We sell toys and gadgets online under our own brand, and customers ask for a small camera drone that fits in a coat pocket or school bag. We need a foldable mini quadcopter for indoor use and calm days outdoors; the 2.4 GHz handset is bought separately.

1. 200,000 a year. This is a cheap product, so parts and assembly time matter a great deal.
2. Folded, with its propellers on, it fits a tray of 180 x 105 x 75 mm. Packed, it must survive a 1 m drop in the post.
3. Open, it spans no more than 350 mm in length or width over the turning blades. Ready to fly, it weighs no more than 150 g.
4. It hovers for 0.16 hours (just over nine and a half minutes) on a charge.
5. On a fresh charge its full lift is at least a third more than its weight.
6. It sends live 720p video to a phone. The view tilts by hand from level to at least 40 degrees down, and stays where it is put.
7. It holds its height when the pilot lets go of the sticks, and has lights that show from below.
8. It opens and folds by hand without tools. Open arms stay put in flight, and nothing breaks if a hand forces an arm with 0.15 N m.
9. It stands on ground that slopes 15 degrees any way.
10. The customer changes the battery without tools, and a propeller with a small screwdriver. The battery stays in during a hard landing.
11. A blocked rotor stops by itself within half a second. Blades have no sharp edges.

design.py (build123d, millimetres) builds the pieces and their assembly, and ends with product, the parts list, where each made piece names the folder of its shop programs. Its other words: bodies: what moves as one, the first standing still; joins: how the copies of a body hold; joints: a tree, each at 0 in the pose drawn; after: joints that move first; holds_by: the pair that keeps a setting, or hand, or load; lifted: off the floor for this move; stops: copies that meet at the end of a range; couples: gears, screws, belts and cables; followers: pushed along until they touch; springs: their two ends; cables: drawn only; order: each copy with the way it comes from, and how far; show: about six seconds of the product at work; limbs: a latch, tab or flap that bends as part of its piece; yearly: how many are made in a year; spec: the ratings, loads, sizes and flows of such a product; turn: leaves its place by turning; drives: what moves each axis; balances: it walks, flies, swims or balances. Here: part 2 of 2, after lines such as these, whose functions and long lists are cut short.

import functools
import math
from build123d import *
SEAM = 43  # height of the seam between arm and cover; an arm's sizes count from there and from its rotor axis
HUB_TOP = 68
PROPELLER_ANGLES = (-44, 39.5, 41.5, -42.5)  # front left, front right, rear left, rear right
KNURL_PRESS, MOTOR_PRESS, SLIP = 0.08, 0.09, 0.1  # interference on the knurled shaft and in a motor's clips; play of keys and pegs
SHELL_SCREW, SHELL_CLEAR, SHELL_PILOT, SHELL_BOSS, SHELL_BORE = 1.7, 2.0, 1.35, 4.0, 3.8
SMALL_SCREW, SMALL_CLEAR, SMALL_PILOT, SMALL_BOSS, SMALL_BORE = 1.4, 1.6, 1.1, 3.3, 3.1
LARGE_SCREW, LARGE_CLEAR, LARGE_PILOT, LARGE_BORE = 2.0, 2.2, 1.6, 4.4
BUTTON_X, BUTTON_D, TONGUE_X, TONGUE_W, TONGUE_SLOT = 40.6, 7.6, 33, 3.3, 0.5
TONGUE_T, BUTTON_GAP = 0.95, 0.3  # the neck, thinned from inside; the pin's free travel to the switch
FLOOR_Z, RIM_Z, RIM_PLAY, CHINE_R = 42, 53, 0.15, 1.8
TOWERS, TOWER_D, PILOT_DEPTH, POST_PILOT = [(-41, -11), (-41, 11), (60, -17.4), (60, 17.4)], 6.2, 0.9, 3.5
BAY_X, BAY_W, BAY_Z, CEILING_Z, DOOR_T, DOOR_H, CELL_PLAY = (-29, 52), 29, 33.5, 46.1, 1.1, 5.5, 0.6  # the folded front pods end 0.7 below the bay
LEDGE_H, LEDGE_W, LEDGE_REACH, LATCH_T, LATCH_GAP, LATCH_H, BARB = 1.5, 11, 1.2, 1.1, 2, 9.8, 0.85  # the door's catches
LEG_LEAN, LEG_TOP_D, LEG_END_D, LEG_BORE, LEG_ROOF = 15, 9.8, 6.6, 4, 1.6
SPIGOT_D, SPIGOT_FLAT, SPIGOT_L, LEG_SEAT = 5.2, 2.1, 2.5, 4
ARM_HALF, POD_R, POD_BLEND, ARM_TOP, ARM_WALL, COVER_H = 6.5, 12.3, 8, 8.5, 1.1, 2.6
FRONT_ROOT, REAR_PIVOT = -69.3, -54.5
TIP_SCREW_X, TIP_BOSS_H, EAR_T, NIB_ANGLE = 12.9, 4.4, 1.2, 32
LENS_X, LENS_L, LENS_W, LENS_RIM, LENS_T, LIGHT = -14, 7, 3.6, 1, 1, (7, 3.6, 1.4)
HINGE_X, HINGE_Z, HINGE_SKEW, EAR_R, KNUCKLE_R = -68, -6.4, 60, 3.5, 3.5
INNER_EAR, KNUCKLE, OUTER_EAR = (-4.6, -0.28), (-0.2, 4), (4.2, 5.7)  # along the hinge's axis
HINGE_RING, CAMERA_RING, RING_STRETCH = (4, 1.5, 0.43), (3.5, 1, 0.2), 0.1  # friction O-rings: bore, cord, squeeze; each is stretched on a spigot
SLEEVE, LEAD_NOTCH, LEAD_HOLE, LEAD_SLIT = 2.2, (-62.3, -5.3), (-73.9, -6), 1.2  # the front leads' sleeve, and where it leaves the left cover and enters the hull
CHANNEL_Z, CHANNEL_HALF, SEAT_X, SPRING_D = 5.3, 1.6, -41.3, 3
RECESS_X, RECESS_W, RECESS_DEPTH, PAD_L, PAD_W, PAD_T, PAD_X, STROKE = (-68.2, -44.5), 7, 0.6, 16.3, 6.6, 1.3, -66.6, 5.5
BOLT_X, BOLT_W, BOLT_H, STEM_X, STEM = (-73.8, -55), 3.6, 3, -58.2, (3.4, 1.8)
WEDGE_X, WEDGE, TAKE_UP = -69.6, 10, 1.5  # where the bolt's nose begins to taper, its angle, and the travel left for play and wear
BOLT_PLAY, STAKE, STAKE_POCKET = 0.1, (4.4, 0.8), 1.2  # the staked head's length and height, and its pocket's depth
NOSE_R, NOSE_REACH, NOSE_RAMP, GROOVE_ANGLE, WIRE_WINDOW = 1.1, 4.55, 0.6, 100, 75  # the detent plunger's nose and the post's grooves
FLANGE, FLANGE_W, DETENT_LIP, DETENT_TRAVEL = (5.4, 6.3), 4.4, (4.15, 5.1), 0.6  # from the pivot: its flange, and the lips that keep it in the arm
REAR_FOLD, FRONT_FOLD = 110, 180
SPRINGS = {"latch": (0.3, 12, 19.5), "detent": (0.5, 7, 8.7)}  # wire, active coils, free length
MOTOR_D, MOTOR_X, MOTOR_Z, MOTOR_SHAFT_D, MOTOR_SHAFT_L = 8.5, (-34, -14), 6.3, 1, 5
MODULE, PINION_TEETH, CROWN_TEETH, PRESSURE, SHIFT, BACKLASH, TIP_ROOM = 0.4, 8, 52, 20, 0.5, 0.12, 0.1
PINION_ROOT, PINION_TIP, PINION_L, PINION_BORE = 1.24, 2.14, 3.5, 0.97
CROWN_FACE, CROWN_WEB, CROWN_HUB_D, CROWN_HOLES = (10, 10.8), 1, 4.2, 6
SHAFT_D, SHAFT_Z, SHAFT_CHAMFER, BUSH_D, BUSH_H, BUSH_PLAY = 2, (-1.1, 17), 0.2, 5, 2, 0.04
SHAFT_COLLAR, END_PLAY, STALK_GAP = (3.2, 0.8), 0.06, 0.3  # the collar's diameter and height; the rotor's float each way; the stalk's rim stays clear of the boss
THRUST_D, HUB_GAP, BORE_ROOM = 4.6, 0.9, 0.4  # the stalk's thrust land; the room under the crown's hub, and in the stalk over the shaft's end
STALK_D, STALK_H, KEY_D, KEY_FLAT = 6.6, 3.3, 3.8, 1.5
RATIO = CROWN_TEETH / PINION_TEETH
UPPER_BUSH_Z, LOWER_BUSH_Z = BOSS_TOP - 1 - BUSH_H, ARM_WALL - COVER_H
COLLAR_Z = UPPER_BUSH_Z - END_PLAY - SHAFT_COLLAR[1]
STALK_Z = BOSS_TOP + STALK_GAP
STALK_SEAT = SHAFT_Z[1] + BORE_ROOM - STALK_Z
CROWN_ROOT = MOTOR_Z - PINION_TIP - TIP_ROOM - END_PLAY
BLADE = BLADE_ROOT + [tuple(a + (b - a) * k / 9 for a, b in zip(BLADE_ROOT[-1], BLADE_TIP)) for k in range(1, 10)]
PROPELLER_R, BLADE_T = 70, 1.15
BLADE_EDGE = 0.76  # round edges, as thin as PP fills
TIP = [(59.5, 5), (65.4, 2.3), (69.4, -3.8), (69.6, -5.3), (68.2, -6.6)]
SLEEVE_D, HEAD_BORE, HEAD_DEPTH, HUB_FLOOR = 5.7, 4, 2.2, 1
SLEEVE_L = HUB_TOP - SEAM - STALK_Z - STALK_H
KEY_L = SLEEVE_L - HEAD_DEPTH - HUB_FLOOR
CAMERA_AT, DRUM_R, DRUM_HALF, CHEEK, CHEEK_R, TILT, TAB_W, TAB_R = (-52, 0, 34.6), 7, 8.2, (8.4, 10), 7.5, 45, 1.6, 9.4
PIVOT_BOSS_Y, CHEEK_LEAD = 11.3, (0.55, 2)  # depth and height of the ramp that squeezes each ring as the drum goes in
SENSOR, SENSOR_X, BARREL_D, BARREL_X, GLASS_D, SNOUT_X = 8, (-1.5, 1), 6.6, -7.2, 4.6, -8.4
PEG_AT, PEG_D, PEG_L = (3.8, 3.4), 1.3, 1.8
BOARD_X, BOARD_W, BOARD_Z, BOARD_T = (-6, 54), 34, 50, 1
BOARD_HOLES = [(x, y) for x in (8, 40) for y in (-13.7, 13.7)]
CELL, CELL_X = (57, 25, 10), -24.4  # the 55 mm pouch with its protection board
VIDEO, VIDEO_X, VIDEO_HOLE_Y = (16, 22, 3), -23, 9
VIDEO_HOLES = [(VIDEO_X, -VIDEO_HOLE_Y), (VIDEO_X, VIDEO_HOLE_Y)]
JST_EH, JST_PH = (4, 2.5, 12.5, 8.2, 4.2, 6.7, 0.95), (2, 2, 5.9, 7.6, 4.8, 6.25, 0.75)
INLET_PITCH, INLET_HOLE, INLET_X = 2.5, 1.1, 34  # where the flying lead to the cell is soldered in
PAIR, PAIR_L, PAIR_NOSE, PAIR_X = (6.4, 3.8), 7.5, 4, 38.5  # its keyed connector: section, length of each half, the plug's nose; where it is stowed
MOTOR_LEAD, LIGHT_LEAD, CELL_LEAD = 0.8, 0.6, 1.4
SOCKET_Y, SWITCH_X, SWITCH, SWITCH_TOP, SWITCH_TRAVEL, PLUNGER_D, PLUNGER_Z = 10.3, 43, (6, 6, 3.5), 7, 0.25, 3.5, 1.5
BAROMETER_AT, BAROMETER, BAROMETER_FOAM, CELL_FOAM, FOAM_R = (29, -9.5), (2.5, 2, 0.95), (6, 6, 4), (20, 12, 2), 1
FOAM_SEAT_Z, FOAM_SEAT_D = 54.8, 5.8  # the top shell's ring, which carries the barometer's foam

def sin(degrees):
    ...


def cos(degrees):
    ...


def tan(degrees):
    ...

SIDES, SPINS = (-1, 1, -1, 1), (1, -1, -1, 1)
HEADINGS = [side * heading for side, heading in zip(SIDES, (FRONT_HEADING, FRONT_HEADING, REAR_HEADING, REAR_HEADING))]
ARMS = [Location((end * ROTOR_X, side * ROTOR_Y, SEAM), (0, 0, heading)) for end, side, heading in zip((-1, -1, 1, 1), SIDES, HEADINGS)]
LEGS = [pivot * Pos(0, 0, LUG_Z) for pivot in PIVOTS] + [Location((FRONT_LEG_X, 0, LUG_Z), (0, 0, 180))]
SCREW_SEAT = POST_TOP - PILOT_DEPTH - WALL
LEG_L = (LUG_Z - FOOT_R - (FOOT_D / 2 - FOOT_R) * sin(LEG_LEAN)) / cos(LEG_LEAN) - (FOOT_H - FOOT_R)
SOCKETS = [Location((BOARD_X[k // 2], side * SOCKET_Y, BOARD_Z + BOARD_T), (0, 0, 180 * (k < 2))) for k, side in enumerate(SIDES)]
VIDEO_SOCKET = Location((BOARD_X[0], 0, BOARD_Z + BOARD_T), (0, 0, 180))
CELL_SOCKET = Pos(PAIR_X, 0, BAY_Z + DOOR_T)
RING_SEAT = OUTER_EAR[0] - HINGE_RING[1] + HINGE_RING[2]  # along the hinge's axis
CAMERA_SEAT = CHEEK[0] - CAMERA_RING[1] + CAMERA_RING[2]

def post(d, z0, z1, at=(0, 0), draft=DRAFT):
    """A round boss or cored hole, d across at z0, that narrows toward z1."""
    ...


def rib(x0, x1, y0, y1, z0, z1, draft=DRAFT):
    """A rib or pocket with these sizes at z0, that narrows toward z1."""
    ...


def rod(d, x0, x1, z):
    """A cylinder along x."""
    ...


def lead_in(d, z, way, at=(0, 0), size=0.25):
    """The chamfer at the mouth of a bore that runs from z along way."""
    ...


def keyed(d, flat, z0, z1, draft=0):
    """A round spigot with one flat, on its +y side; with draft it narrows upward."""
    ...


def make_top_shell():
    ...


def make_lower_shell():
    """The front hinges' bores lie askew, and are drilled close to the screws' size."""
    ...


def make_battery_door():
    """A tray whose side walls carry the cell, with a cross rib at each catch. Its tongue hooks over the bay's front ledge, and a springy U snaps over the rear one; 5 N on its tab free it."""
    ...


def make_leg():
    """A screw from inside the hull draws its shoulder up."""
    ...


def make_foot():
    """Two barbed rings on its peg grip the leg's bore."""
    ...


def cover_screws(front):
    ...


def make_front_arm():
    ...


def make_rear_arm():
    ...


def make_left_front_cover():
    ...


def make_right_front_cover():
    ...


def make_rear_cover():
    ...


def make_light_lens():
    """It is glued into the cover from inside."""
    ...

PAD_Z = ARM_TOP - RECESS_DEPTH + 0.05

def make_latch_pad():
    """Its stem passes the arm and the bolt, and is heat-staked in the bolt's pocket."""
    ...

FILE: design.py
def stake_pocket(more=0.0):
    x, y = STAKE[0] / 2 + SLIP + more, (STEM[1] + SLIP) / 2 + more
    return rib(-x, x, -y, y, -BOLT_H / 2, STAKE_POCKET - BOLT_H / 2 + more, 0)


def make_latch_bolt():
    """The spring drives its tapered nose along the keeper until the open arm is tight on its stop pad; the taper locks itself."""
    half = BOLT_W / 2
    flank = [(BOLT_X[1], half), (WEDGE_X, half), (BOLT_X[0], half - (WEDGE_X - BOLT_X[0]) * tan(WEDGE))]
    with BuildPart() as bolt:
        with BuildSketch():
            Polygon(*[(x - STEM_X, y) for x, y in flank], *[(x - STEM_X, -y) for x, y in flank[::-1]], align=None)
            chamfer(vertices().group_by(Axis.X)[0], 0.3)
            Rectangle(STEM[0] + SLIP, STEM[1] + SLIP, mode=Mode.SUBTRACT)
            with Locations((-6.8, 0)):
                SlotOverall(6.5, 1.4, mode=Mode.SUBTRACT)
        extrude(amount=BOLT_H / 2, both=True)
        chamfer(bolt.faces().sort_by(Axis.X)[0].edges().sort_by(Axis.Z)[-1], 0.4)
        add(stake_pocket(), mode=Mode.SUBTRACT)
    return bolt.part


def coil(kind, length):
    with BuildPart() as spring:
        with BuildSketch():
            Circle(SPRING_D / 2)
            Circle(SPRING_D / 2 - SPRINGS[kind][0], mode=Mode.SUBTRACT)
        extrude(amount=length)
    return spring.part


NOSE_X, DETENT_X = REAR_PIVOT + NOSE_REACH, REAR_PIVOT + FLANGE[1]


def make_detent_plunger():
    """Its nose drops into the post's grooves. Off the post its flange rests on the arm's lips, and the ramp under its nose lets the post push it back."""
    near, far = [r - NOSE_REACH for r in FLANGE]
    with BuildPart() as plunger:
        with BuildSketch():
            Circle(NOSE_R)
            Rectangle(far, 2 * NOSE_R, align=(Align.MIN, Align.CENTER))
            with Locations((near, 0)):
                Rectangle(far - near, FLANGE_W, align=(Align.MIN, Align.CENTER))
        extrude(amount=SPRING_D / 2, both=True)
        split(bisect_by=Plane((NOSE_RAMP - NOSE_R, 0, -SPRING_D / 2), z_dir=(cos(35), 0, sin(35))))
    return plunger.part


def make_latch_spring():
    return coil("latch", SEAT_X - BOLT_X[1])


def make_detent_spring():
    return coil("detent", SEAT_X - DETENT_X)


# ---- Drive

def involute(degrees):
    return tan(degrees) - math.radians(degrees)


def pinion_half_tooth(r):
    """Half the angle that a pinion tooth takes up at this radius, in radians."""
    pitch = MODULE * PINION_TEETH / 2
    angle = math.degrees(math.acos(min(pitch * cos(PRESSURE) / r, 1)))
    return MODULE * (math.pi + 4 * SHIFT * tan(PRESSURE)) / (4 * pitch) + involute(PRESSURE) - involute(angle)


def make_pinion():
    """A flat ram presses it on until it meets the end of the motor's shaft; the crown doesn't mind where it lies along it."""
    root, base, tip = PINION_ROOT, MODULE * PINION_TEETH / 2 * cos(PRESSURE), PINION_TIP

    def flank(tooth, way, r):
        angle = 2 * math.pi * tooth / PINION_TEETH + way * pinion_half_tooth(r)
        return r * math.cos(angle), r * math.sin(angle)

    with BuildPart() as pinion:
        with BuildSketch():
            with BuildLine():
                for k in range(PINION_TEETH):
                    for way in (-1, 1):
                        Line(flank(k, way, root), flank(k, way, base))
                        ThreePointArc(*[flank(k, way, r) for r in (base, (base + tip) / 2, tip)])
                    Line(flank(k, -1, tip), flank(k, 1, tip))
                    Line(flank(k, 1, root), flank(k + 1, -1, root))
            make_face()
            Circle(PINION_BORE / 2, mode=Mode.SUBTRACT)
        extrude(amount=PINION_L)
        add(lead_in(PINION_BORE, 0, 1, size=0.15), mode=Mode.SUBTRACT)
    return pinion.part


def crown_tooth_section(r):
    """At each radius the tooth is that of the rack which rolls on the pinion there, less the backlash, with the rotor lifted as in flight."""
    rolls = r / RATIO
    slope = math.tan(math.acos(MODULE * PINION_TEETH / 2 * cos(PRESSURE) / rolls))
    half = (2 * math.pi * r / CROWN_TEETH - BACKLASH) / 2 - rolls * pinion_half_tooth(rolls)
    foot, top = [(half + (PINION_TIP + TIP_ROOM - rolls - z) * slope, z) for z in (0, PINION_TIP - PINION_ROOT)]
    return Wire.make_polygon([(r, -foot[0], 0), (r, foot[0], 0), (r, *top), (r, -top[0], top[1])])


def make_crown_gear():
    """z = 0 is the root of the teeth, which point up at the pinion. It is pressed up to the shaft's collar, and its hub, with the gate on its end, stays clear of the lower bush.
    The teeth work 0.8 deep in flight and 0.68 at rest, with a contact ratio of 1.29 and 1.17."""
    top, bottom = COLLAR_Z - CROWN_ROOT, LOWER_BUSH_Z + BUSH_H + HUB_GAP - CROWN_ROOT
    with BuildPart() as gear:
        with BuildSketch():
            Circle(CROWN_FACE[1] + 0.05)
            with PolarLocations(5.9, CROWN_HOLES):
                Circle(1.9, mode=Mode.SUBTRACT)
        extrude(amount=-CROWN_WEB)
        add([post(CROWN_HUB_D, 0, top), post(CROWN_HUB_D, -CROWN_WEB, bottom)])
        tooth = Solid.make_loft([crown_tooth_section(r) for r in CROWN_FACE], ruled=True)
        with PolarLocations(0, CROWN_TEETH, 180 / CROWN_TEETH):
            add(tooth)
        add([post(SHAFT_D - KNURL_PRESS, bottom, top, draft=0), lead_in(SHAFT_D - KNURL_PRESS, top, -1, size=0.2)], mode=Mode.SUBTRACT)
    return gear.part


def make_rotor_shaft():
    """Lift draws its collar against the upper bush, which sets the depth of the mesh."""
    with BuildPart() as shaft:
        Cylinder(SHAFT_D / 2, SHAFT_Z[1] - SHAFT_Z[0], align=(Align.CENTER, Align.CENTER, Align.MIN))
        chamfer(shaft.edges().filter_by(GeomType.CIRCLE), SHAFT_CHAMFER)
        with Locations((0, 0, COLLAR_Z - SHAFT_Z[0])):
            Cylinder(SHAFT_COLLAR[0] / 2, SHAFT_COLLAR[1], align=(Align.CENTER, Align.CENTER, Align.MIN))
    return shaft.part


def make_bush():
    with BuildPart() as bush:
        with BuildSketch():
            Circle(BUSH_D / 2)
            Circle((SHAFT_D + BUSH_PLAY) / 2, mode=Mode.SUBTRACT)
        extrude(amount=BUSH_H)
    return bush.part


def make_hub_stalk():
    """Pressed on the shaft's knurl down to a slotted 0.12 feeler gauge on the pod's boss, which sets the rotor's float; at rest its thrust land stands on that boss.
    A pin through the screw's hole pushes the shaft out again.
    The flat on its key drives the propeller, so that the screw carries no torque."""
    top, land = STALK_H + KEY_L, END_PLAY - STALK_GAP
    with BuildPart() as stalk:
        add([post(STALK_D, STALK_H, 0), post(THRUST_D, 0, land), keyed(KEY_D, KEY_FLAT, STALK_H, top) & post(KEY_D + 2 * (top - 0.3), 0, top, draft=45)])
        add([post(SHAFT_D - KNURL_PRESS, land, STALK_SEAT, draft=0), lead_in(SHAFT_D - KNURL_PRESS, land, 1), post(SHELL_PILOT, 0, top, draft=0)], mode=Mode.SUBTRACT)
    return stalk.part


def blade_edges(row, end):
    """The centres of the two round edges and the middle of the camber line of the anticlockwise propeller, from -y to +y; end is 1 or -1."""
    r, leading, trailing, lead_z, trail_z, camber = row
    a, b = Vector(end * r, -end * (trailing - BLADE_EDGE / 2), -trail_z), Vector(end * r, end * (leading - BLADE_EDGE / 2), -lead_z)
    a, b = (a, b) if end > 0 else (b, a)
    return a, (a + b) / 2 + Vector(1, 0, 0).cross(b - a).normalized() * camber, b


def blade_stations():
    return [blade_edges(row, -1) for row in BLADE[:0:-1]] + [blade_edges(row, 1) for row in BLADE]


def blade_section(a, middle, b):
    camber = Edge.make_three_point_arc(a, middle, b)
    along = [camber % t for t in (0, 0.5, 1)]
    up = [Vector(1, 0, 0).cross(way) * thick / 2 for way, thick in zip(along, (BLADE_EDGE, BLADE_T, BLADE_EDGE))]
    ring = [a + up[0], middle + up[1], b + up[2], b + along[2] * BLADE_EDGE / 2, b - up[2], middle - up[1], a - up[0], a - along[0] * BLADE_EDGE / 2, a + up[0]]
    return Wire([Edge.make_three_point_arc(*ring[k:k + 3]) for k in range(0, 8, 2)])


@functools.cache
def make_propeller_a():
    """It turns anticlockwise, seen from above; z = 0 is the top of the hub."""
    with BuildPart() as propeller:
        add(Solid.make_loft([blade_section(*station) for station in blade_stations()]))
        with BuildSketch(Plane.XY.offset(2)):  # the raked tips
            for turn in (0, 180):
                with BuildSketch(mode=Mode.PRIVATE) as corner:
                    with BuildLine():
                        Spline(*TIP[:3], tangents=[(1, -0.1), (0.42, -1)])
                        ThreePointArc(*TIP[2:])
                        Polyline(TIP[-1], (TIP[-1][0], -9), (PROPELLER_R + 3, -9), (PROPELLER_R + 3, 9), (TIP[0][0], 9), TIP[0])
                    make_face()
                add(corner.sketch, rotation=turn)
        extrude(amount=-10, mode=Mode.SUBTRACT)
        with BuildPart() as sleeve:
            add(post(SLEEVE_D + 0.25, 0, SLIP - SLEEVE_L))
            add(under_blade(), mode=Mode.INTERSECT)
        add([post(HEAD_BORE, 1, -HEAD_DEPTH, draft=0), post(SHELL_CLEAR, 0, -SLEEVE_L, draft=0), keyed(KEY_D + SLIP, KEY_FLAT + SLIP / 2, -SLEEVE_L, KEY_L - SLEEVE_L)], mode=Mode.SUBTRACT)
    return propeller.part


@functools.cache
def under_blade(reach=25):
    """All that lies under the camber lines."""
    def section(a, middle, b):
        corners = [b, (b.X, reach, b.Z), (b.X, reach, -reach), (b.X, -reach, -reach), (a.X, -reach, a.Z), a]
        return Wire([Edge.make_three_point_arc(a, middle, b), *Wire.make_polygon(corners, close=False).edges()])
    return Solid.make_loft([section(*station) for station in blade_stations()])


def make_propeller_b():
    with BuildPart() as propeller:
        add(make_propeller_a())
        mirror(about=Plane.YZ, mode=Mode.REPLACE)
    return propeller.part


# ---- Camera

def camera_notches():
    """The lens opening and the ribbon's way, both halved by the seam."""
    return [rod(BARREL_D + 0.1, BARREL_X - 0.05, -3, 0), rod(GLASS_D + 0.2, SNOUT_X - 0.01, BARREL_X, 0), rib(4.5, DRUM_R + 1, -0.7, 0.7, -0.01, 3.4)]


def make_camera_half():
    """Two alike close round the lens module, each with its peg in the other's hole, and are cemented at the seam; a spigot in each end carries a friction ring."""
    x, y = PEG_AT
    bore, cord, _ = CAMERA_RING
    groove = bore + 2 * cord + 0.5
    with BuildPart() as half:
        add(post(2 * DRUM_R, 0, DRUM_HALF, draft=1))
        fillet(half.edges().sort_by(Axis.Z)[-1], 0.8)
        add(rod(BARREL_D + 2.3, SNOUT_X, -3, 0).split(Plane.XY))
        add(Rot(0, 0, -TILT / 2) * rib(-TAB_W / 2, TAB_W / 2, DRUM_R - 0.5, TAB_R, 0, 1.5, 0))
        add(post(2 * (DRUM_R - ARM_WALL), 0, DRUM_HALF - ARM_WALL, draft=1), mode=Mode.SUBTRACT)
        add(camera_notches(), mode=Mode.SUBTRACT)
        add([post(groove + 1.6, DRUM_HALF - 0.5, CAMERA_SEAT - 1), post(5.4, DRUM_HALF - 0.5, SENSOR / 2 + 0.05), rib(SENSOR_X[1] + 0.1, SENSOR_X[1] + 1.25, -5.9, 5.9, DRUM_HALF - 0.5, 3.3)])
        add([post(3.5, DRUM_HALF - 0.9, 0, (x, way * y)) for way in (-1, 1)])
        add(post(PEG_D, 0, -PEG_L, (x, -y), 0) & post(PEG_D + 2 * (PEG_L - 0.2), 0, -PEG_L, (x, -y), 45))
        add([post(PEG_D + SLIP, 0, PEG_L + 0.4, (x, y), 0), post(SMALL_CLEAR, 0, DRUM_HALF, draft=0)], mode=Mode.SUBTRACT)
        add(post(groove, DRUM_HALF, CAMERA_SEAT, draft=0) - post(bore + RING_STRETCH, DRUM_HALF, CAMERA_SEAT, draft=0), mode=Mode.SUBTRACT)
    return half.part


# ---- Flight board and foam

def socket_pins(kind):
    """In the socket's own frame: the mouth lies at x = 0 and faces +x."""
    poles, pitch, _, _, _, reach, _ = kind
    return [(-reach, (k - (poles - 1) / 2) * pitch) for k in range(poles)]


def make_flight_board():
    with BuildPart() as board:
        with BuildSketch():
            with Locations((sum(BOARD_X) / 2, 0)):
                RectangleRounded(BOARD_X[1] - BOARD_X[0], BOARD_W, 1.5)
            with Locations(*BOARD_HOLES):
                Circle(SMALL_CLEAR / 2, mode=Mode.SUBTRACT)
            for sockets, kind in ((SOCKETS, JST_EH), ([VIDEO_SOCKET], JST_PH)):
                with Locations(*[tuple((socket * Pos(*pin)).position)[:2] for socket in sockets for pin in socket_pins(kind)]):
                    Circle(kind[-1] / 2, mode=Mode.SUBTRACT)
            with Locations((INLET_X, -INLET_PITCH / 2), (INLET_X, INLET_PITCH / 2)):
                Circle(INLET_HOLE / 2, mode=Mode.SUBTRACT)
        extrude(amount=BOARD_T)
    return board.part


def pad(size):
    with BuildPart() as foam:
        with BuildSketch():
            RectangleRounded(size[0], size[1], FOAM_R)
        extrude(amount=size[2])
    return foam.part


def make_cell_foam():
    return pad(CELL_FOAM)


def make_barometer_foam():
    """Open-cell. Its adhesive face is on top, stuck to the top shell; the bare face lies on the sensor, whose port breathes through it."""
    return pad(BAROMETER_FOAM)


# ---- Bought parts

def tapping_screw(d, length):
    """Pan head with a cross recess."""
    with BuildPart() as screw:
        with BuildSketch(Plane.XZ):
            with BuildLine():
                Polyline((0.65 * d, 0.83 * d), (0, 0.83 * d), (0, -length), (0.1 * d, -length), (d / 2, 0.8 * d - length), (d / 2, 0), (0.95 * d, 0), (0.95 * d, 0.45 * d))
                RadiusArc((0.95 * d, 0.45 * d), (0.65 * d, 0.83 * d), -0.6 * d)
            make_face()
        revolve(axis=Axis.Z)
        with BuildSketch(Plane.XY.offset(0.83 * d)):
            Rectangle(1.1 * d, 0.26 * d)
            Rectangle(0.26 * d, 1.1 * d)
        extrude(amount=-0.5 * d, mode=Mode.SUBTRACT)
    return screw.part


def make_shell_screw():
    return tapping_screw(SHELL_SCREW, 5)


def make_arm_screw():
    return tapping_screw(SMALL_SCREW, 5)


def make_pod_screw():
    return tapping_screw(SMALL_SCREW, 4)


def make_board_screw():
    return tapping_screw(SMALL_SCREW, 4)


def make_hinge_screw():
    return tapping_screw(LARGE_SCREW, 10)


def make_leg_screw():
    return tapping_screw(LARGE_SCREW, 6)


def make_camera_screw():
    return tapping_screw(SMALL_SCREW, 6)


def o_ring(size):
    bore, cord, _ = size
    with BuildPart() as ring:
        Torus((bore + cord) / 2, cord / 2)
    return ring.part


def make_hinge_ring():
    return o_ring(HINGE_RING)


def make_camera_ring():
    return o_ring(CAMERA_RING)


def make_motor():
    """The can; its front face lies at z = 0."""
    with BuildPart() as can:
        Cylinder(MOTOR_D / 2, MOTOR_X[1] - MOTOR_X[0], align=(Align.CENTER, Align.CENTER, Align.MAX))
        chamfer(can.edges().filter_by(GeomType.CIRCLE), 0.25)
        add(post(MOTOR_SHAFT_D + 0.04, 0, -16, draft=0), mode=Mode.SUBTRACT)
    return can.part


def make_motor_shaft():
    with BuildPart() as shaft:
        add(post(MOTOR_SHAFT_D, -15.95, MOTOR_SHAFT_L, draft=0))
    return shaft.part


def block(size, edge=0.0):
    with BuildPart() as part:
        Box(*size, align=(Align.CENTER, Align.CENTER, Align.MIN))
        if edge:
            fillet(part.edges().filter_by(Axis.X), edge)
    return part.part


def make_light():
    return block(LIGHT)


def make_barometer():
    return block(BAROMETER)


def make_cell():
    return block(CELL, 1.5)


def make_video_board():
    """The board, its shield and the ribbon's connector."""
    with BuildPart() as board:
        Box(VIDEO[0], VIDEO[1], 1, align=(Align.CENTER, Align.CENTER, Align.MIN))
        add([rib(-3, 6, -7, 7, 1, VIDEO[2], 0), rib(-VIDEO[0] / 2, -4.5, -5, 5, 1, 2.2, 0)])
        add([post(SMALL_CLEAR, 0, 1, (0, side * VIDEO_HOLE_Y), 0) for side in (-1, 1)], mode=Mode.SUBTRACT)
    return board.part


def make_lens_module():
    with BuildPart() as module:
        add([rib(*SENSOR_X, -SENSOR / 2, SENSOR / 2, -SENSOR / 2, SENSOR / 2, 0), rod(BARREL_D, BARREL_X, SENSOR_X[0], 0), rod(GLASS_D, SNOUT_X + 0.4, BARREL_X, 0)])
    return module.part


def jst_plug(kind, more=0.0):
    """The housing with its key."""
    poles, pitch, _, _, height, reach, _ = kind
    half = poles * pitch / 2 + 0.4 + more
    with BuildPart() as plug:
        add([rib(1.4 - reach, 2, -half, half, 0.8, height - 0.9, 0), rib(1.4 - reach, 2, -half + 1.4, half - 1.4, height - 0.9, height, 0)])
    return plug.part


def jst_socket(kind):
    _, _, width, depth, height, _, _ = kind
    with BuildPart() as socket:
        add(rib(-depth, 0, -width / 2, width / 2, 0, height, 0))
        add(jst_plug(kind, -0.01), mode=Mode.SUBTRACT)
        add([post(0.6, 0, -3.4, pin, 0) for pin in socket_pins(kind)])
    return socket.part


def make_arm_socket():
    return jst_socket(JST_EH)


def make_arm_plug():
    return jst_plug(JST_EH)


def make_video_socket():
    return jst_socket(JST_PH)


def make_video_plug():
    return jst_plug(JST_PH)


def cell_plug(more=0.0):
    """The grip, and the nose with its key."""
    half, height = PAIR[0] / 2, PAIR[1]
    with BuildPart() as plug:
        add([rib(-half, half, -PAIR_L, 0, 0, height, 0), rib(0.7 - half - more, half - 0.7 + more, 0, PAIR_NOSE, 0.7, height - 0.7, 0), rib(-0.8, 0.8, 0, PAIR_NOSE, height - 0.7, height, 0)])
    return plug.part


def make_cell_plug():
    return cell_plug()


def make_cell_socket():
    """On a flying lead, so that the pair comes out of the bay with the cell and is parted by two hands."""
    with BuildPart() as socket:
        add(rib(-PAIR[0] / 2, PAIR[0] / 2, 0, PAIR_L, 0, PAIR[1], 0))
        add(cell_plug(-0.01), mode=Mode.SUBTRACT)
    return socket.part


def make_switch():
    with BuildPart() as switch:
        add(block(SWITCH))
        add(post(PLUNGER_D + 0.1, SWITCH[2], PLUNGER_Z - SWITCH_TRAVEL, draft=0), mode=Mode.SUBTRACT)
    return switch.part


def make_switch_plunger():
    with BuildPart() as plunger:
        add(post(PLUNGER_D, PLUNGER_Z, SWITCH_TOP, draft=0))
    return plunger.part


# ---- Places

def world(place, x=0, y=0, z=0):
    return list((place * Pos(x, y, z)).position)


def way(place, x=0, y=0, z=0):
    return list(Vector(world(place, x, y, z)) - place.position)


ALONG = Rot(0, 90, 0)  # lays a piece's z along the arm
MOTOR_SEATS = [arm * Pos(MOTOR_X[1], 0, MOTOR_Z) * ALONG for arm in ARMS]
ROTORS = [Location((arm.position.X, arm.position.Y, 0), (0, 0, angle)) for arm, angle in zip(ARMS, PROPELLER_ANGLES)]
HINGES = [arm * Plane((HINGE_X, 0, HINGE_Z), z_dir=(cos(HINGE_SKEW), -side * sin(HINGE_SKEW), 0)).location for arm, side in zip(ARMS[:2], SIDES)]
CAMERA_SIDES = [Location(CAMERA_AT, (turn, 0, 0)) for turn in (90, -90)]
BOARD_TOP = BOARD_Z + BOARD_T
CELL_MIDDLE = CELL_X + CELL[0] / 2

if __name__ == "__main__":
    arm_screw, shell_screw, bush, leg, foot = make_arm_screw(), make_shell_screw(), make_bush(), make_leg(), make_foot()
    front_arm, rear_arm, rear_cover, camera_half = make_front_arm(), make_rear_arm(), make_rear_cover(), make_camera_half()
    motor, motor_shaft, pinion, crown, shaft, stalk = make_motor(), make_motor_shaft(), make_pinion(), make_crown_gear(), make_rotor_shaft(), make_hub_stalk()
    propeller_a, propeller_b = make_propeller_a(), make_propeller_b()
    assembly = Compound(children=[
        Location() * make_lower_shell(),  # Lower shell-1
        Location() * make_top_shell(),  # Top shell-1
        Pos(sum(BAY_X) / 2, 0, BAY_Z) * make_battery_door(),  # Battery door-1
        *[place * Rot(0, -LEG_LEAN, 0) * leg for place in LEGS],  # Leg
        *[place * Rot(0, -LEG_LEAN, 0) * Pos(0, 0, -LEG_L) * foot for place in LEGS],  # Foot
        *[place * Pos(0, 0, LEG_SEAT) * make_leg_screw() for place in LEGS],  # Leg screw
        *[arm * front_arm for arm in ARMS[:2]],  # Front arm
        *[arm * rear_arm for arm in ARMS[2:]],  # Rear arm
        ARMS[0] * make_left_front_cover(),  # Left front cover-1
        ARMS[1] * make_right_front_cover(),  # Right front cover-1
        *[arm * rear_cover for arm in ARMS[2:]],  # Rear cover
        *[seat * motor for seat, spin in zip(MOTOR_SEATS, SPINS) if spin > 0],  # Motor
        *[seat * motor_shaft for seat, spin in zip(MOTOR_SEATS, SPINS) if spin > 0],  # Motor shaft
        *[seat * motor for seat, spin in zip(MOTOR_SEATS, SPINS) if spin < 0],  # Reverse motor
        *[seat * motor_shaft for seat, spin in zip(MOTOR_SEATS, SPINS) if spin < 0],  # Reverse motor shaft
        *[arm * Pos(MOTOR_X[1] + MOTOR_SHAFT_L - PINION_L, 0, MOTOR_Z) * ALONG * pinion for arm in ARMS],  # Pinion
        *[arm * Pos(0, 0, CROWN_ROOT) * crown for arm in ARMS],  # Crown gear
        *[arm * Pos(0, 0, SHAFT_Z[0]) * shaft for arm in ARMS],  # Rotor shaft
        *[arm * Pos(0, 0, z) * bush for z in (UPPER_BUSH_Z, LOWER_BUSH_Z) for arm in ARMS],  # Bush
        *[rotor * Pos(0, 0, SEAM + STALK_Z) * stalk for rotor in ROTORS],  # Hub stalk

        *[rotor * Pos(0, 0, HUB_TOP) * propeller_a for rotor, spin in zip(ROTORS, SPINS) if spin > 0],  # Propeller A
        *[rotor * Pos(0, 0, HUB_TOP) * propeller_b for rotor, spin in zip(ROTORS, SPINS) if spin < 0],  # Propeller B
        *[rotor * Pos(0, 0, HUB_TOP - HEAD_DEPTH) * shell_screw for rotor in ROTORS],  # Propeller screw
        *[arm * Pos(LENS_X, 0, LOWER_BUSH_Z) * make_light_lens() for arm in ARMS],  # Light lens
        *[arm * Pos(LENS_X, 0, LOWER_BUSH_Z + LENS_T) * make_light() for arm in ARMS],  # Light
        *[arm * Pos(*at, -EAR_T) * Rot(180, 0, 0) * arm_screw for k, arm in enumerate(ARMS) for at in cover_screws(k < 2)],  # Arm screw
        *[arm * Pos(TIP_SCREW_X, 0, -EAR_T) * Rot(180, 0, 0) * make_pod_screw() for arm in ARMS],  # Pod screw
        *[arm * Pos(STEM_X, 0, PAD_Z) * make_latch_pad() for arm in ARMS[:2]],  # Latch pad
        *[arm * Pos(STEM_X, 0, CHANNEL_Z) * make_latch_bolt() for arm in ARMS[:2]],  # Latch bolt
        *[arm * Pos(BOLT_X[1], 0, CHANNEL_Z) * ALONG * make_latch_spring() for arm in ARMS[:2]],  # Latch spring
        *[hinge * Pos(0, 0, OUTER_EAR[1]) * make_hinge_screw() for hinge in HINGES],  # Hinge screw
        *[hinge * Pos(0, 0, (RING_SEAT + OUTER_EAR[0]) / 2) * make_hinge_ring() for hinge in HINGES],  # Hinge ring
        *[arm * Pos(NOSE_X, 0, CHANNEL_Z) * make_detent_plunger() for arm in ARMS[2:]],  # Detent plunger
        *[arm * Pos(DETENT_X, 0, CHANNEL_Z) * ALONG * make_detent_spring() for arm in ARMS[2:]],  # Detent spring
        *[Pos(*at, SCREW_SEAT) * Rot(180, 0, 0) * shell_screw for at in TOWERS],  # Shell screw
        *[side * camera_half for side in CAMERA_SIDES],  # Camera half
        Location(CAMERA_AT) * make_lens_module(),  # Lens module-1
        *[side * Pos(0, 0, (CAMERA_SEAT + CHEEK[0]) / 2) * make_camera_ring() for side in CAMERA_SIDES],  # Camera ring
        *[side * Pos(0, 0, PIVOT_BOSS_Y + 0.02) * make_camera_screw() for side in CAMERA_SIDES],  # Camera screw
        Pos(0, 0, BOARD_Z) * make_flight_board(),  # Flight board-1
        *[Pos(*at, BOARD_TOP) * make_board_screw() for at in BOARD_HOLES + VIDEO_HOLES],  # Board screw
        *[socket * make_arm_socket() for socket in SOCKETS],  # Arm socket
        *[socket * make_arm_plug() for socket in SOCKETS],  # Arm plug
        VIDEO_SOCKET * make_video_socket(),  # Video socket-1
        VIDEO_SOCKET * make_video_plug(),  # Video plug-1
        CELL_SOCKET * make_cell_socket(),  # Cell socket-1
        CELL_SOCKET * make_cell_plug(),  # Cell plug-1
        Pos(SWITCH_X, 0, BOARD_TOP) * make_switch(),  # Switch-1
        Pos(SWITCH_X, 0, BOARD_TOP) * make_switch_plunger(),  # Switch plunger-1
        Pos(*BAROMETER_AT, BOARD_TOP) * make_barometer(),  # Barometer-1
        Pos(*BAROMETER_AT, FOAM_SEAT_Z - BAROMETER_FOAM[2]) * make_barometer_foam(),  # Barometer foam-1
        Pos(VIDEO_X, 0, BOARD_Z) * make_video_board(),  # Video board-1
        Pos(CELL_MIDDLE, 0, CEILING_Z - CELL_FOAM[2]) * make_cell_foam(),  # Cell foam-1
        Pos(CELL_MIDDLE, 0, BAY_Z + DOOR_T) * make_cell(),  # Cell-1
    ])


# ---- Product

CORNERS = ["front left", "front right", "rear left", "rear right"]
UPPERS = ["Front arm-1", "Front arm-2", "Rear arm-1", "Rear arm-2"]
COVERS = ["Left front cover-1", "Right front cover-1", "Rear cover-1", "Rear cover-2"]
PROPELLERS = ["Propeller A-1", "Propeller B-1", "Propeller B-2", "Propeller A-2"]
MOTORS = ["Motor-1", "Reverse motor-1", "Reverse motor-2", "Motor-2"]
MOTOR_SHAFTS = [name.replace("-", " shaft-") for name in MOTORS]
ARM_SCREWS = [[f"Arm screw-{2 * k + 1}", f"Arm screw-{2 * k + 2}", f"Pod screw-{k + 1}"] for k in range(4)]
LENGTHWISE = [(heading - angle + 90) % 180 - 90 for heading, angle in zip(HEADINGS, PROPELLER_ANGLES)]  # turns each propeller along its arm
UP, DOWN = [0, 0, 1], [0, 0, -1]


def copies(name, count):
    return [f"{name}-{n + 1}" for n in range(count)]


def put(names, direction=None, travel=20):
    return {"put": [names] if isinstance(names, str) else names, **({"from": direction, "travel": travel} if direction else {})}


def arm_steps(k):
    """An arm is built and closed on the bench. The stalk is pressed on before the cover, with an anvil under the shaft's end and the feeler gauge under the stalk."""
    n, out = k + 1, way(ARMS[k], x=1)
    fold = [put(f"Latch bolt-{n}", DOWN), put(f"Latch pad-{n}", UP), put(f"Latch spring-{n}", DOWN)] if k < 2 else [put(f"Detent plunger-{n - 2}", DOWN), put(f"Detent spring-{n - 2}", DOWN)]
    return [
        {"group": f"motor {n}", "steps": [put([MOTORS[k], MOTOR_SHAFTS[k]]), put(f"Pinion-{n}", out, 8)]},
        {"group": f"gear {n}", "steps": [put(f"Crown gear-{n}"), put(f"Rotor shaft-{n}", UP, 25)]},
        {"group": f"cover {n}", "steps": [put(COVERS[k]), put(f"Bush-{n + 4}", UP), put(f"Light lens-{n}", UP), put(f"Light-{n}", UP)]},
        {"group": f"arm {n}", "steps": [put(UPPERS[k]), put(f"Bush-{n}", DOWN), put(f"@motor {n}", DOWN), put(f"@gear {n}", DOWN, 25), put(f"Hub stalk-{n}", UP), *fold, put(f"@cover {n}", DOWN), put(ARM_SCREWS[k], DOWN)]},
    ]


def front_arm_fitting(k, hull):
    """The arm lies in a nest that holds its latch back, and the hull's knuckle slides in between its ears."""
    n, inboard = k + 1, way(ARMS[k], -sin(HINGE_SKEW), -SIDES[k] * cos(HINGE_SKEW))
    held_back = dict.fromkeys((f"Latch bolt-{n}", f"Latch pad-{n}"), way(ARMS[k], x=STROKE))
    return [put(f"@arm {n}"), {**put(f"@{hull}", inboard), "aside": held_back}, put(f"Hinge screw-{n}", way(HINGES[k], z=1), 14)]


def cable(d, finish, stops):
    """Through (body, point) pairs, heading at each from the one before to the one after."""
    points = [Vector(point) for _, point in stops]
    heads = [(points[min(k + 1, len(points) - 1)] - p).normalized() + (p - points[max(k - 1, 0)]).normalized() if 0 < k < len(points) - 1 else points[min(k + 1, len(points) - 1)] - points[max(k - 1, 0)] for k, p in enumerate(points)]
    return {"d": d, "finish": finish, "through": [[body, list(p), list(head.normalized())] for (body, _), p, head in zip(stops, points, heads)]}


def hinge_loop(k, along=0.0, across=0.0):
    """From a front cover's notch round the end of the inner ear, across the fold's axis, and up into the hull: its length hardly changes with the fold."""
    (x0, y0), (x1, y1), floor = LEAD_NOTCH, LEAD_HOLE, FLOOR_Z - SEAM
    on_arm, on_hull = [(x0, y0, -1), (x0 - 0.4, y0 - 0.7, -3.8), (-67.8, -7.4, -6.8)], [(x1 + 0.4, y1 - 0.4, floor - 2.6), (x1, y1, floor + 1.6)]
    turns = (1, 0), (0.9, -0.4), (0, -1), (-0.9, -0.4), (-1, 0)  # the outside of the loop, in x and z
    bodies = [f"{CORNERS[k]} arm"] * len(on_arm) + ["frame"] * len(on_hull)
    return [(body, world(ARMS[k], x + along * dx, -SIDES[k] * (y + across), z + along * dz)) for body, (x, y, z), (dx, dz) in zip(bodies, on_arm + on_hull, turns)]


def arm_lead(k, pole):
    """Poles 0 and 1 run to the motor, 2 and 3 to the light. A front arm's four leave it in a sleeve beside the hinge; a rear arm's pass round the post."""
    arm, side, flank, z = ARMS[k], SIDES[k], 1 if pole % 2 else -1, 1.7 if pole < 2 else 0.8
    if pole < 2:
        inside = [(MOTOR_X[0], flank * 2.6, MOTOR_Z - 1), (-36, flank * 2.5, MOTOR_Z - 1.5)]
    else:
        inside = [(x, flank * y, height) for x, y, height in ((LENS_X - 1, LIGHT[1] / 2, 0.3), (-17.5, 3.2, 0.4), (-21, 3.4, 0.5), (-32, 3.4, 0.5))]
    lane, lift = -flank * side * 0.45, z - 0.8
    if k < 2:  # one above the other, between the spring's rib and the front screw's boss
        z, along, across = (1.75, 2.6, 0.4, 1.03)[pole], 0.4 if pole % 2 else -0.4, 0.33 if pole < 2 else -0.42
        inside += [(-38.5, side * (1.8 if flank == side else 0.4), z + 0.6 * (pole < 2)), (-42, side * 1.35, z), (-50, side * 1.3, z), (-57.5, side * 1.3, z), (-60.8 - along, side * 2.6, z)]
        loop, hull = hinge_loop(k, -along, across), [(-49 + lane, 14.8, 49), (-46 + lane, 14.8 + lane, 52.6), (-40, 15.2 + lane, 53.4), (-30, 14 + lane, 53.8), (-20, 11.5 + lane, 53.8)]
    else:  # round the post to its rear side, where the window stays open through the whole fold, with a slack loop in the hull
        round_post = [(REAR_PIVOT + 4.7 * cos(a), 4.7 * sin(a)) for a in range(62, 120 if flank != side else 200, 27)]
        inside += [(-38.5, flank * 1.9, z + 0.9 * (pole < 2)), *[(x, flank * y, z) for x, y in ((-42, 1.25), (-46, 1.3), (-49.4, 2.4), *round_post)]]
        loop, hull = [], [(63.4 + lane, 24.3, 43.9), (64.3 + lane, 21.3, 44.2), (65.3 + lane, 17, 44.8), (68 + lane, 12, 45.5), (73 + lane, 7, 47.5), (72 + lane, 5, 51.5), (66, 8 + lane, 52.8)]
    stops = [(f"{CORNERS[k]} arm", world(arm, *point)) for point in inside] + loop
    stops += [("frame", (x, side * y, height + lift)) for x, y, height in hull]
    stops += [("frame", world(SOCKETS[k], x, socket_pins(JST_EH)[::-1][pole][1], 2)) for x in (6, 2)]
    colours = (("red", "blue") if SPINS[k] > 0 else ("white", "black")) + ("yellow", "green")
    return cable(MOTOR_LEAD if pole < 2 else LIGHT_LEAD, f"{colours[pole]} PVC", stops)


def cell_leads(side, finish):
    """One pole of the flying lead, 50 mm long and coiled under the bay's ceiling, and of the cell's own lead."""
    pin, z, apart = PAIR_X + side * INLET_PITCH / 2, BAY_Z + DOOR_T + PAIR[1] / 2, side * 0.75
    flying = [(INLET_X, side * INLET_PITCH / 2, BOARD_Z), (INLET_X + 0.2 + apart / 2, apart - 0.6, 46.8), (35.4 + apart / 2, -4.6, 44.6 + apart), (37.2, -8.8, 44.4 + apart), (41, -11, 44.4 + apart), (44.6, -8, 44.4 + apart),
              (45.2, 0, 44.4 + apart), (45.6, 7, 43.6 + apart), (44.2 + apart / 2, 10.8, 41.6 + apart), (pin + 2, 10.8 - apart, z + 0.8 + apart), (pin, PAIR_L, z), (pin, PAIR_L - 2, z)]
    own = [(CELL_X + CELL[0], apart - 1.6, 41.6), (39, apart - 1.8, 41.6), (44 + apart, -4.6, 41.4), (45 + apart, -9, 40.2 - apart), (pin + 2.6, -11 + apart, z - apart / 2), (pin, -PAIR_L, z), (pin, 2 - PAIR_L, z)]
    return [cable(CELL_LEAD, finish, [("frame", point) for point in points]) for points in (flying, own)]


def ribbon(y):
    """The lens module's flat ribbon, which loops over the front leg's boss."""
    inside = [("camera", (CAMERA_AT[0] + x, y, CAMERA_AT[2])) for x in (SENSOR_X[1], DRUM_R)]
    hull = ((-43.2, 36.5), (-43.7, 40), (-43.7, 43.5), (-44.5, 49), (-41.5, 54), (-35.5, 52.4), (VIDEO_X - VIDEO[0] / 2, BOARD_Z + 1.6))
    return cable(0.3, "amber plastic", inside + [("frame", (x, y, z)) for x, z in hull])


def made(folder, material, finish="black plastic", **more):
    return {"folder": folder, "material": material, "finish": finish, **more}


def bought(name, finish, material, grams):
    return {"bought": name, "finish": finish, "material": material, "grams": grams}


MOTOR = "coreless brushed DC motor 8520, 3.7 V 2 A, 14000 rpm/V, 0.67 ohm, 1 mm shaft"
CLOCKWISE, ANTICLOCKWISE = f"{MOTOR}, CW, red and blue leads", f"{MOTOR}, CCW, white and black leads"  # seen from the shaft, with red or white on plus
BUTTON = "tactile switch 6 x 6 x 7 SMD, 12 V 50 mA"
PRESSED = round(math.degrees((BUTTON_GAP + SWITCH_TRAVEL) / (SWITCH_X - TONGUE_X)), 2)
DOOR_HINGE = [BAY_X[0] + LEDGE_REACH, 0, BAY_Z + LEDGE_H]

product = {
    "name": "Foldable toy quadcopter",
    "yearly": 200000,
    "balances": True,
    "pieces": {
        "Top shell": made("top_shell", "ABS"),
        "Lower shell": made("lower_shell", "ABS"),
        "Battery door": made("battery_door", "ABS"),
        "Leg": made("leg", "ABS"),
        "Foot": made("foot", "TPE", "grey plastic"),
        "Front arm": made("front_arm", "ABS"),
        "Rear arm": made("rear_arm", "ABS"),
        "Left front cover": made("left_front_cover", "ABS"),
        "Right front cover": made("right_front_cover", "ABS"),
        "Rear cover": made("rear_cover", "ABS"),
        "Pinion": made("pinion", "acetal (POM)", "white plastic"),
        "Crown gear": made("crown_gear", "PA6", "white plastic"),
        "Rotor shaft": made("rotor_shaft", "stainless steel 420", "stainless steel"),
        "Bush": made("bush", "sintered bronze", "bronze"),
        "Hub stalk": made("hub_stalk", "acetal (POM)", "white plastic"),
        "Propeller A": made("propeller_a", "PP"),
        "Propeller B": made("propeller_b", "PP"),
        "Light lens": made("light_lens", "PC", "clear"),
        "Latch pad": made("latch_pad", "ABS", set=True),
        "Latch bolt": made("latch_bolt", "acetal (POM)"),
        "Latch spring": made("latch_spring", "spring steel", "steel"),
        "Detent plunger": made("detent_plunger", "acetal (POM)", "white plastic"),
        "Detent spring": made("detent_spring", "spring steel", "steel"),
        "Camera half": made("camera_half", "ABS"),
        "Flight board": made("flight_board", "FR4", "green plastic"),
        "Barometer foam": made("barometer_foam", "foam", "black foam"),
        "Cell foam": made("cell_foam", "foam", "black foam"),
        "Motor": bought(CLOCKWISE, "nickel", "steel", 4.8),  # front left and rear right, under propeller A
        "Motor shaft": bought(CLOCKWISE, "steel", "steel", 0.13),
        "Reverse motor": bought(ANTICLOCKWISE, "nickel", "steel", 4.8),  # front right and rear left, under propeller B
        "Reverse motor shaft": bought(ANTICLOCKWISE, "steel", "steel", 0.13),
        "Light": bought("LED strip 7 x 3.6, two 0805 lamps, 3 V 20 mA", "white plastic", "FR4", 0.1),
        "Lens module": bought("720p camera module 8 x 8, 110 degrees, on a ribbon", "black plastic", "PC", 0.6),
        "Video board": bought("2.4 GHz Wi-Fi video module 16 x 22, 3.7 V 1 W", "blue plastic", "FR4", 2.5),
        "Cell": bought("LiPo cell 102555, 3.7 V 1000 mAh 25C, 57 long with its protection board and thermistor cut-out", "aluminium", "aluminium", 26),
        "Switch": bought(BUTTON, "black plastic", "PA6", 0.2),
        "Switch plunger": bought(BUTTON, "black plastic", "PA6", 0.05),
        "Barometer": bought("pressure sensor chip BMP280, LGA 2.5 x 2, 3 V", "nickel", "steel", 0.01),
        "Arm socket": bought("connector JST S4B-EH, 3 A", "white plastic", "PA6", 0.3),
        "Arm plug": bought("connector plug JST EHR-4, 3 A", "white plastic", "PA6", 0.2),
        "Video socket": bought("connector JST S2B-PH-K, 2 A", "white plastic", "PA6", 0.2),
        "Video plug": bought("connector plug JST PHR-2, 2 A", "white plastic", "PA6", 0.1),
        "Cell socket": bought("in-line battery connector, two 1 mm banana pins at 2.5, keyed, 9 A", "white plastic", "PA6", 0.3),
        "Cell plug": bought("battery connector plug, for two 1 mm banana pins at 2.5, keyed, 9 A", "white plastic", "PA6", 0.2),
        "Hinge ring": {"bought": f"ORING {HINGE_RING[0]}x{HINGE_RING[1]}"},
        "Camera ring": {"bought": f"ORING {CAMERA_RING[0]}x{CAMERA_RING[1]}"},
        "Propeller screw": {"bought": f"TAPPING {SHELL_SCREW}x5", "finish": "nickel"},
        "Shell screw": {"bought": f"TAPPING {SHELL_SCREW}x5", "finish": "nickel"},
        "Arm screw": {"bought": f"TAPPING {SMALL_SCREW}x5", "finish": "nickel"},
        "Pod screw": {"bought": f"TAPPING {SMALL_SCREW}x4", "finish": "nickel"},
        "Camera screw": {"bought": f"TAPPING {SMALL_SCREW}x6", "finish": "nickel"},
        "Board screw": {"bought": f"TAPPING {SMALL_SCREW}x4", "finish": "nickel"},
        "Hinge screw": {"bought": f"TAPPING {LARGE_SCREW:g}x10", "finish": "nickel"},
        "Leg screw": {"bought": f"TAPPING {LARGE_SCREW:g}x6", "finish": "nickel"},
    },
    "bodies": {
        "frame": ["Lower shell-1"],
        **{f"{corner} arm": [UPPERS[k], COVERS[k], MOTORS[k], *ARM_SCREWS[k], f"Bush-{k + 5}", *[f"{name}-{k + 1}" for name in ("Bush", "Light", "Light lens")],
                             *([f"Hinge screw-{k + 1}", f"Latch spring-{k + 1}"] if k < 2 else [f"Detent spring-{k - 1}"])] for k, corner in enumerate(CORNERS)},
        **{f"{corner} rotor": [PROPELLERS[k], *[f"{name}-{k + 1}" for name in ("Rotor shaft", "Crown gear", "Hub stalk", "Propeller screw")]] for k, corner in enumerate(CORNERS)},
        **{f"{corner} armature": [MOTOR_SHAFTS[k], f"Pinion-{k + 1}"] for k, corner in enumerate(CORNERS)},
        **{f"{corner} slider": [f"Latch bolt-{k + 1}", f"Latch pad-{k + 1}"] for k, corner in enumerate(CORNERS[:2])},
        **{f"{corner} plunger": [f"Detent plunger-{k + 1}"] for k, corner in enumerate(CORNERS[2:])},
        "plunger": ["Switch plunger-1"],
        "camera": [*copies("Camera half", 2), *copies("Camera ring", 2), "Lens module-1"],
    },
    "joins": [
        *[[f"{name}-{n}", f"Rotor shaft-{n}", "press"] for n in (1, 2, 3, 4) for name in ("Crown gear", "Hub stalk")],
        ["Camera half-1", "Camera half-2", "glue"],
        *[join for k in range(4) for join in ([f"Bush-{k + 1}", UPPERS[k], "press"], [f"Bush-{k + 5}", COVERS[k], "press"], [f"Light lens-{k + 1}", COVERS[k], "glue"],
                                              [f"Light-{k + 1}", f"Light lens-{k + 1}", "glue"], [MOTORS[k], UPPERS[k], "press"], [f"Pinion-{k + 1}", MOTOR_SHAFTS[k], "press"])],
        *[[f"Latch pad-{n}", f"Latch bolt-{n}", "stake"] for n in (1, 2)],
        *[[f"Foot-{n}", f"Leg-{n}", "press"] for n in (1, 2, 3)],
        *[[part, "Flight board-1", "solder"] for part in (*copies("Arm socket", 4), "Video socket-1", "Switch-1", "Barometer-1")],
        # The plugs hold by their sprung contacts and friction locks, as sold, and come out by hand
        *[[f"{kind} plug-{n + 1}", f"{kind} socket-{n + 1}", "press"] for kind, count in (("Arm", 4), ("Video", 1), ("Cell", 1)) for n in range(count)],
        ["Barometer foam-1", "Top shell-1", "glue"], ["Cell foam-1", "Lower shell-1", "glue"],
        ["Battery door-1", "Lower shell-1", "snap"],
    ],
    "joints": [
        # The ring presses with about 20 N and holds 0.04 N m, against 0.006 N m from the folded arm's weight; open, the bolt wedges the arm against its stop pad.
        *[{"name": f"{corner} fold", "type": "hinge", "on": "frame", "moves": f"{corner} arm", "at": world(HINGES[k], z=sum(KNUCKLE) / 2), "axis": way(HINGES[k], z=-SIDES[k]), "range": [0, FRONT_FOLD], "lifted": True,
           "after": {f"{corner} latch": STROKE, f"{corner} propeller": LENGTHWISE[k]}, "holds_by": [f"Hinge ring-{k + 1}", COVERS[k]]} for k, corner in enumerate(CORNERS[:2])],
        *[{"name": f"{corner} fold", "type": "hinge", "on": "frame", "moves": f"{corner} arm", "at": world(ARMS[k], REAR_PIVOT), "axis": [0, 0, SIDES[k]], "range": [0, REAR_FOLD],
           "after": {f"{corner} propeller": LENGTHWISE[k]}, "holds_by": [f"Detent plunger-{k - 1}", "Lower shell-1"]} for k, corner in enumerate(CORNERS[2:], 2)],
        *[{"name": f"{corner} propeller", "type": "hinge", "on": f"{corner} arm", "moves": f"{corner} rotor", "at": world(arm, z=UPPER_BUSH_Z), "axis": UP} for corner, arm in zip(CORNERS, ARMS)],
        *[{"name": f"{corner} motor", "type": "hinge", "on": f"{corner} arm", "moves": f"{corner} armature", "at": world(arm, MOTOR_X[1], 0, MOTOR_Z), "axis": way(arm, x=1)} for corner, arm in zip(CORNERS, ARMS)],
        *[{"name": f"{corner} latch", "type": "slide", "on": f"{corner} arm", "moves": f"{corner} slider", "at": world(arm, STEM_X, 0, CHANNEL_Z), "axis": way(arm, x=1), "range": [0, STROKE]} for corner, arm in zip(CORNERS[:2], ARMS)],
        *[{"name": f"{corner} detent", "type": "slide", "on": f"{corner} arm", "moves": f"{corner} plunger", "at": world(arm, NOSE_X, 0, CHANNEL_Z), "axis": way(arm, x=1), "range": [0, DETENT_TRAVEL]} for corner, arm in zip(CORNERS[2:], ARMS[2:])],
        # The switch holds no setting: its own dome pushes the plunger back
        {"name": "switch", "type": "slide", "on": "frame", "moves": "plunger", "at": [SWITCH_X, 0, BOARD_TOP + PLUNGER_Z], "axis": DOWN, "range": [0, SWITCH_TRAVEL], "holds_by": ["Switch-1", "Switch plunger-1"]},
        {"name": "camera tilt", "type": "hinge", "on": "frame", "moves": "camera", "at": CAMERA_AT, "axis": [0, -1, 0], "range": [0, TILT], "holds_by": ["Camera ring-1", "Lower shell-1"]},
    ],
    "stops": [
        *[{"joint": f"{corner} fold", "at": at, "between": [piece, "Lower shell-1"]} for k, corner in enumerate(CORNERS) for at, piece in (((0, UPPERS[k]), (FRONT_FOLD, COVERS[k])) if k < 2 else ((0, COVERS[k]), (REAR_FOLD, COVERS[k])))],
        *[{"joint": f"{corner} latch", "at": at, "between": pair} for k, corner in enumerate(CORNERS[:2]) for at, pair in ((0, [f"Latch bolt-{k + 1}", "Lower shell-1"]), (STROKE, [f"Latch pad-{k + 1}", UPPERS[k]]))],
        *[{"joint": "camera tilt", "at": at, "between": ["Camera half-1", "Lower shell-1"]} for at in (0, TILT)],
    ],
    "couples": [{"follows": f"{corner} motor", "drive": f"{corner} propeller", "ratio": -RATIO, "between": [f"Pinion-{k + 1}", f"Crown gear-{k + 1}"]} for k, corner in enumerate(CORNERS)],
    "limbs": [{"name": "power button", "of": "Top shell-1", "box": [[TONGUE_X, -(TONGUE_W + TONGUE_SLOT) / 2, BOARD_TOP + SWITCH_TOP], [BUTTON_X + (BUTTON_D + TONGUE_SLOT) / 2, (TONGUE_W + TONGUE_SLOT) / 2, HUB_TOP]], "at": [TONGUE_X, 0, 65.8], "axis": [0, 1, 0], "range": [0, PRESSED]}],
    "followers": [
        *[{"joint": f"{corner} detent", "between": [f"Detent plunger-{k + 1}", "Lower shell-1"], "toward": -1} for k, corner in enumerate(CORNERS[2:])],
        {"joint": "switch", "between": ["Switch plunger-1", "power button"], "toward": -1},
    ],
    "springs": [
        *[{"copy": f"Latch spring-{k + 1}", "from": [f"{corner} slider", world(ARMS[k], BOLT_X[1], 0, CHANNEL_Z)], "to": [f"{corner} arm", world(ARMS[k], SEAT_X, 0, CHANNEL_Z)]} for k, corner in enumerate(CORNERS[:2])],
        *[{"copy": f"Detent spring-{k - 1}", "from": [f"{corner} plunger", world(ARMS[k], DETENT_X, 0, CHANNEL_Z)], "to": [f"{corner} arm", world(ARMS[k], SEAT_X, 0, CHANNEL_Z)]} for k, corner in enumerate(CORNERS[2:], 2)],
    ],
    # Each motor gives 0.91 mN m at 1.45 A, and 1.28 mN m at 2 A and 32500 rpm; 52 : 8 at 85 % makes 5 and 7 mN m, at 5000 rpm.
    "drives": [{"joint": f"{corner} propeller", "by": [MOTORS[k], MOTOR_SHAFTS[k]], "rated": 0.005, "peak": 0.007, "speed": 30000, "brake": False} for k, corner in enumerate(CORNERS)],
    # Rail VBAT: the cell, 3.2 to 4.2 V, 4.4 A in hover and 8.4 A for seconds, through the 9 A connector, the flying lead to J1 and the 8 A fuse F1.
    #   Motors: Q1 to Q4 on the low side, D1 to D4 across them; poles 1 and 2 of J2 to J5 (3 A), AWG 28 leads, red or white on plus.
    #     Each has a 30 milliohm shunt, read by U1, which narrows the pulses to hold 2 A. A blocked motor would take 6 A;
    #     it sits at the limit with its pulses under half width, and after 0.3 s of that U1 stops all four.
    #   Lights: Q5 and a resistor each, 20 mA; poles 3 and 4 of J2 to J5, yellow and green leads.
    #   Video board: Q6, 0.3 A, J6 and two leads; it feeds and reads the lens module through the ribbon.
    # Rail +3V0: U2 from VBAT, 30 mA, for the controller U1, inertial sensor U3, barometer U4 and radio U5, all on the board.
    #   The power button SW1 wakes U1, and cuts all four motors when it is pressed again. There are no brakes, encoders or fans.
    # A drop of hot-melt glue holds each arm's leads to the cover behind the motor, and each end of a sleeve in its hole; it is not drawn
    "cables": [
        *[arm_lead(k, pole) for k in range(4) for pole in range(4)],
        *[cable(SLEEVE, "black silicone", hinge_loop(k)) for k in (0, 1)],
        *cell_leads(-1, "red silicone"), *cell_leads(1, "black silicone"),
        *[cable(LIGHT_LEAD, finish, [("frame", (x, side * JST_PH[1] / 2, z)) for x, z in ((BOARD_X[0] - 2, 53.3), (-11, 53.6), (-14.4, 53.4), (VIDEO_X + VIDEO[0] / 2 - 1, BOARD_TOP))]) for side, finish in ((1, "red PVC"), (-1, "black PVC"))],
        *[ribbon(y) for y in (-1.5, -0.5, 0.5, 1.5)],  # one flat ribbon, drawn as four strands
    ],
    "order": [
        *[step for k in range(4) for step in arm_steps(k)],
        {"group": "camera", "steps": [put("Camera half-1"), put("Lens module-1", [0, 1, 0]), put("Camera half-2", [0, 1, 0]), put("Camera ring-1", [0, -1, 0], 5), put("Camera ring-2", [0, 1, 0], 5)]},
        {"group": "board", "steps": [put("Flight board-1"), put([*copies("Arm socket", 4), "Video socket-1"], UP), put(["Switch-1", "Switch plunger-1"], UP), put("Barometer-1", UP)]},
        {"group": "top", "steps": [put("Top shell-1"), put("Barometer foam-1", DOWN)]},
        {"group": "hull", "steps": [
            put("Lower shell-1"),
            put("@camera", DOWN), put("Camera screw-1", [0, -1, 0], 8), put("Camera screw-2", [0, 1, 0], 8),
            *[step for k, place in enumerate(LEGS) for step in (put(f"Leg-{k + 1}", DOWN, 10), put(f"Foot-{k + 1}", way(place * Rot(0, -LEG_LEAN, 0), z=-1), 8))], put(copies("Leg screw", 3), UP),
            put("Video board-1", UP), put("@board", UP), put(copies("Board screw", 6), UP),
            *[put(f"Hinge ring-{k + 1}", way(hinge, z=1), 5) for k, hinge in enumerate(HINGES)],
        ]},
        {"group": "hull and left arm", "steps": front_arm_fitting(0, "hull")},
        *front_arm_fitting(1, "hull and left arm"),
        put("@arm 3", UP), put("@arm 4", UP),
        *[put(f"Arm plug-{k + 1}", way(socket, x=1), 6) for k, socket in enumerate(SOCKETS)], put("Video plug-1", way(VIDEO_SOCKET, x=1), 6),
        put("@top", UP), put(copies("Shell screw", 4), DOWN),
        put(PROPELLERS, UP), put(copies("Propeller screw", 4), UP),
        {"group": "cell pair", "steps": [put("Cell socket-1"), put("Cell plug-1", [0, -1, 0], 6)]},
        put("Cell foam-1", DOWN), put("Cell-1", DOWN), put("@cell pair", DOWN),
        {**put("Battery door-1"), "turn": {"at": DOOR_HINGE, "axis": [0, 1, 0], "angle": 8}, "path": [[1.4, 0, -0.2], [0, 0, -15]]},
    ],
    "show": [
        {"move": {"camera tilt": TILT}, "seconds": 0.4},
        {"move": {"power button": PRESSED}, "seconds": 0.2},
        {"move": {"power button": 0}, "light": True, "seconds": 0.2},
        {"move": {f"{corner} propeller": 1800 * spin for corner, spin in zip(CORNERS, SPINS)}, "seconds": 2.2, "steady": True},
        {"move": {**{f"{corner} propeller": 1980 * spin + turn for corner, spin, turn in zip(CORNERS, SPINS, LENGTHWISE)}, "camera tilt": 0, **{f"{corner} latch": STROKE for corner in CORNERS[:2]}}, "seconds": 0.7},
        {"move": {f"{corner} fold": FRONT_FOLD if k < 2 else REAR_FOLD for k, corner in enumerate(CORNERS)}, "seconds": 1.5},
        {"move": {f"{corner} fold": 0 for corner in CORNERS}, "seconds": 1.3},
        {"move": {f"{corner} latch": 0 for corner in CORNERS[:2]}, "seconds": 0.2},
    ],
    # A hand folds the arms with 0.15 N m at most; each rotor lifts 0.5 N at full power.
    "spec": {"grams": 138, "volts": 3.7, "watts": 16, "run_hours": 0.16,
             "loads": [*[{"joint": f"{corner} fold", "newton_metres": 0.15} for corner in CORNERS], *[{"on": name, "newtons": 0.5, "way": UP, "at": world(rotor, z=HUB_TOP)} for name, rotor in zip(PROPELLERS, ROTORS)]]},
}
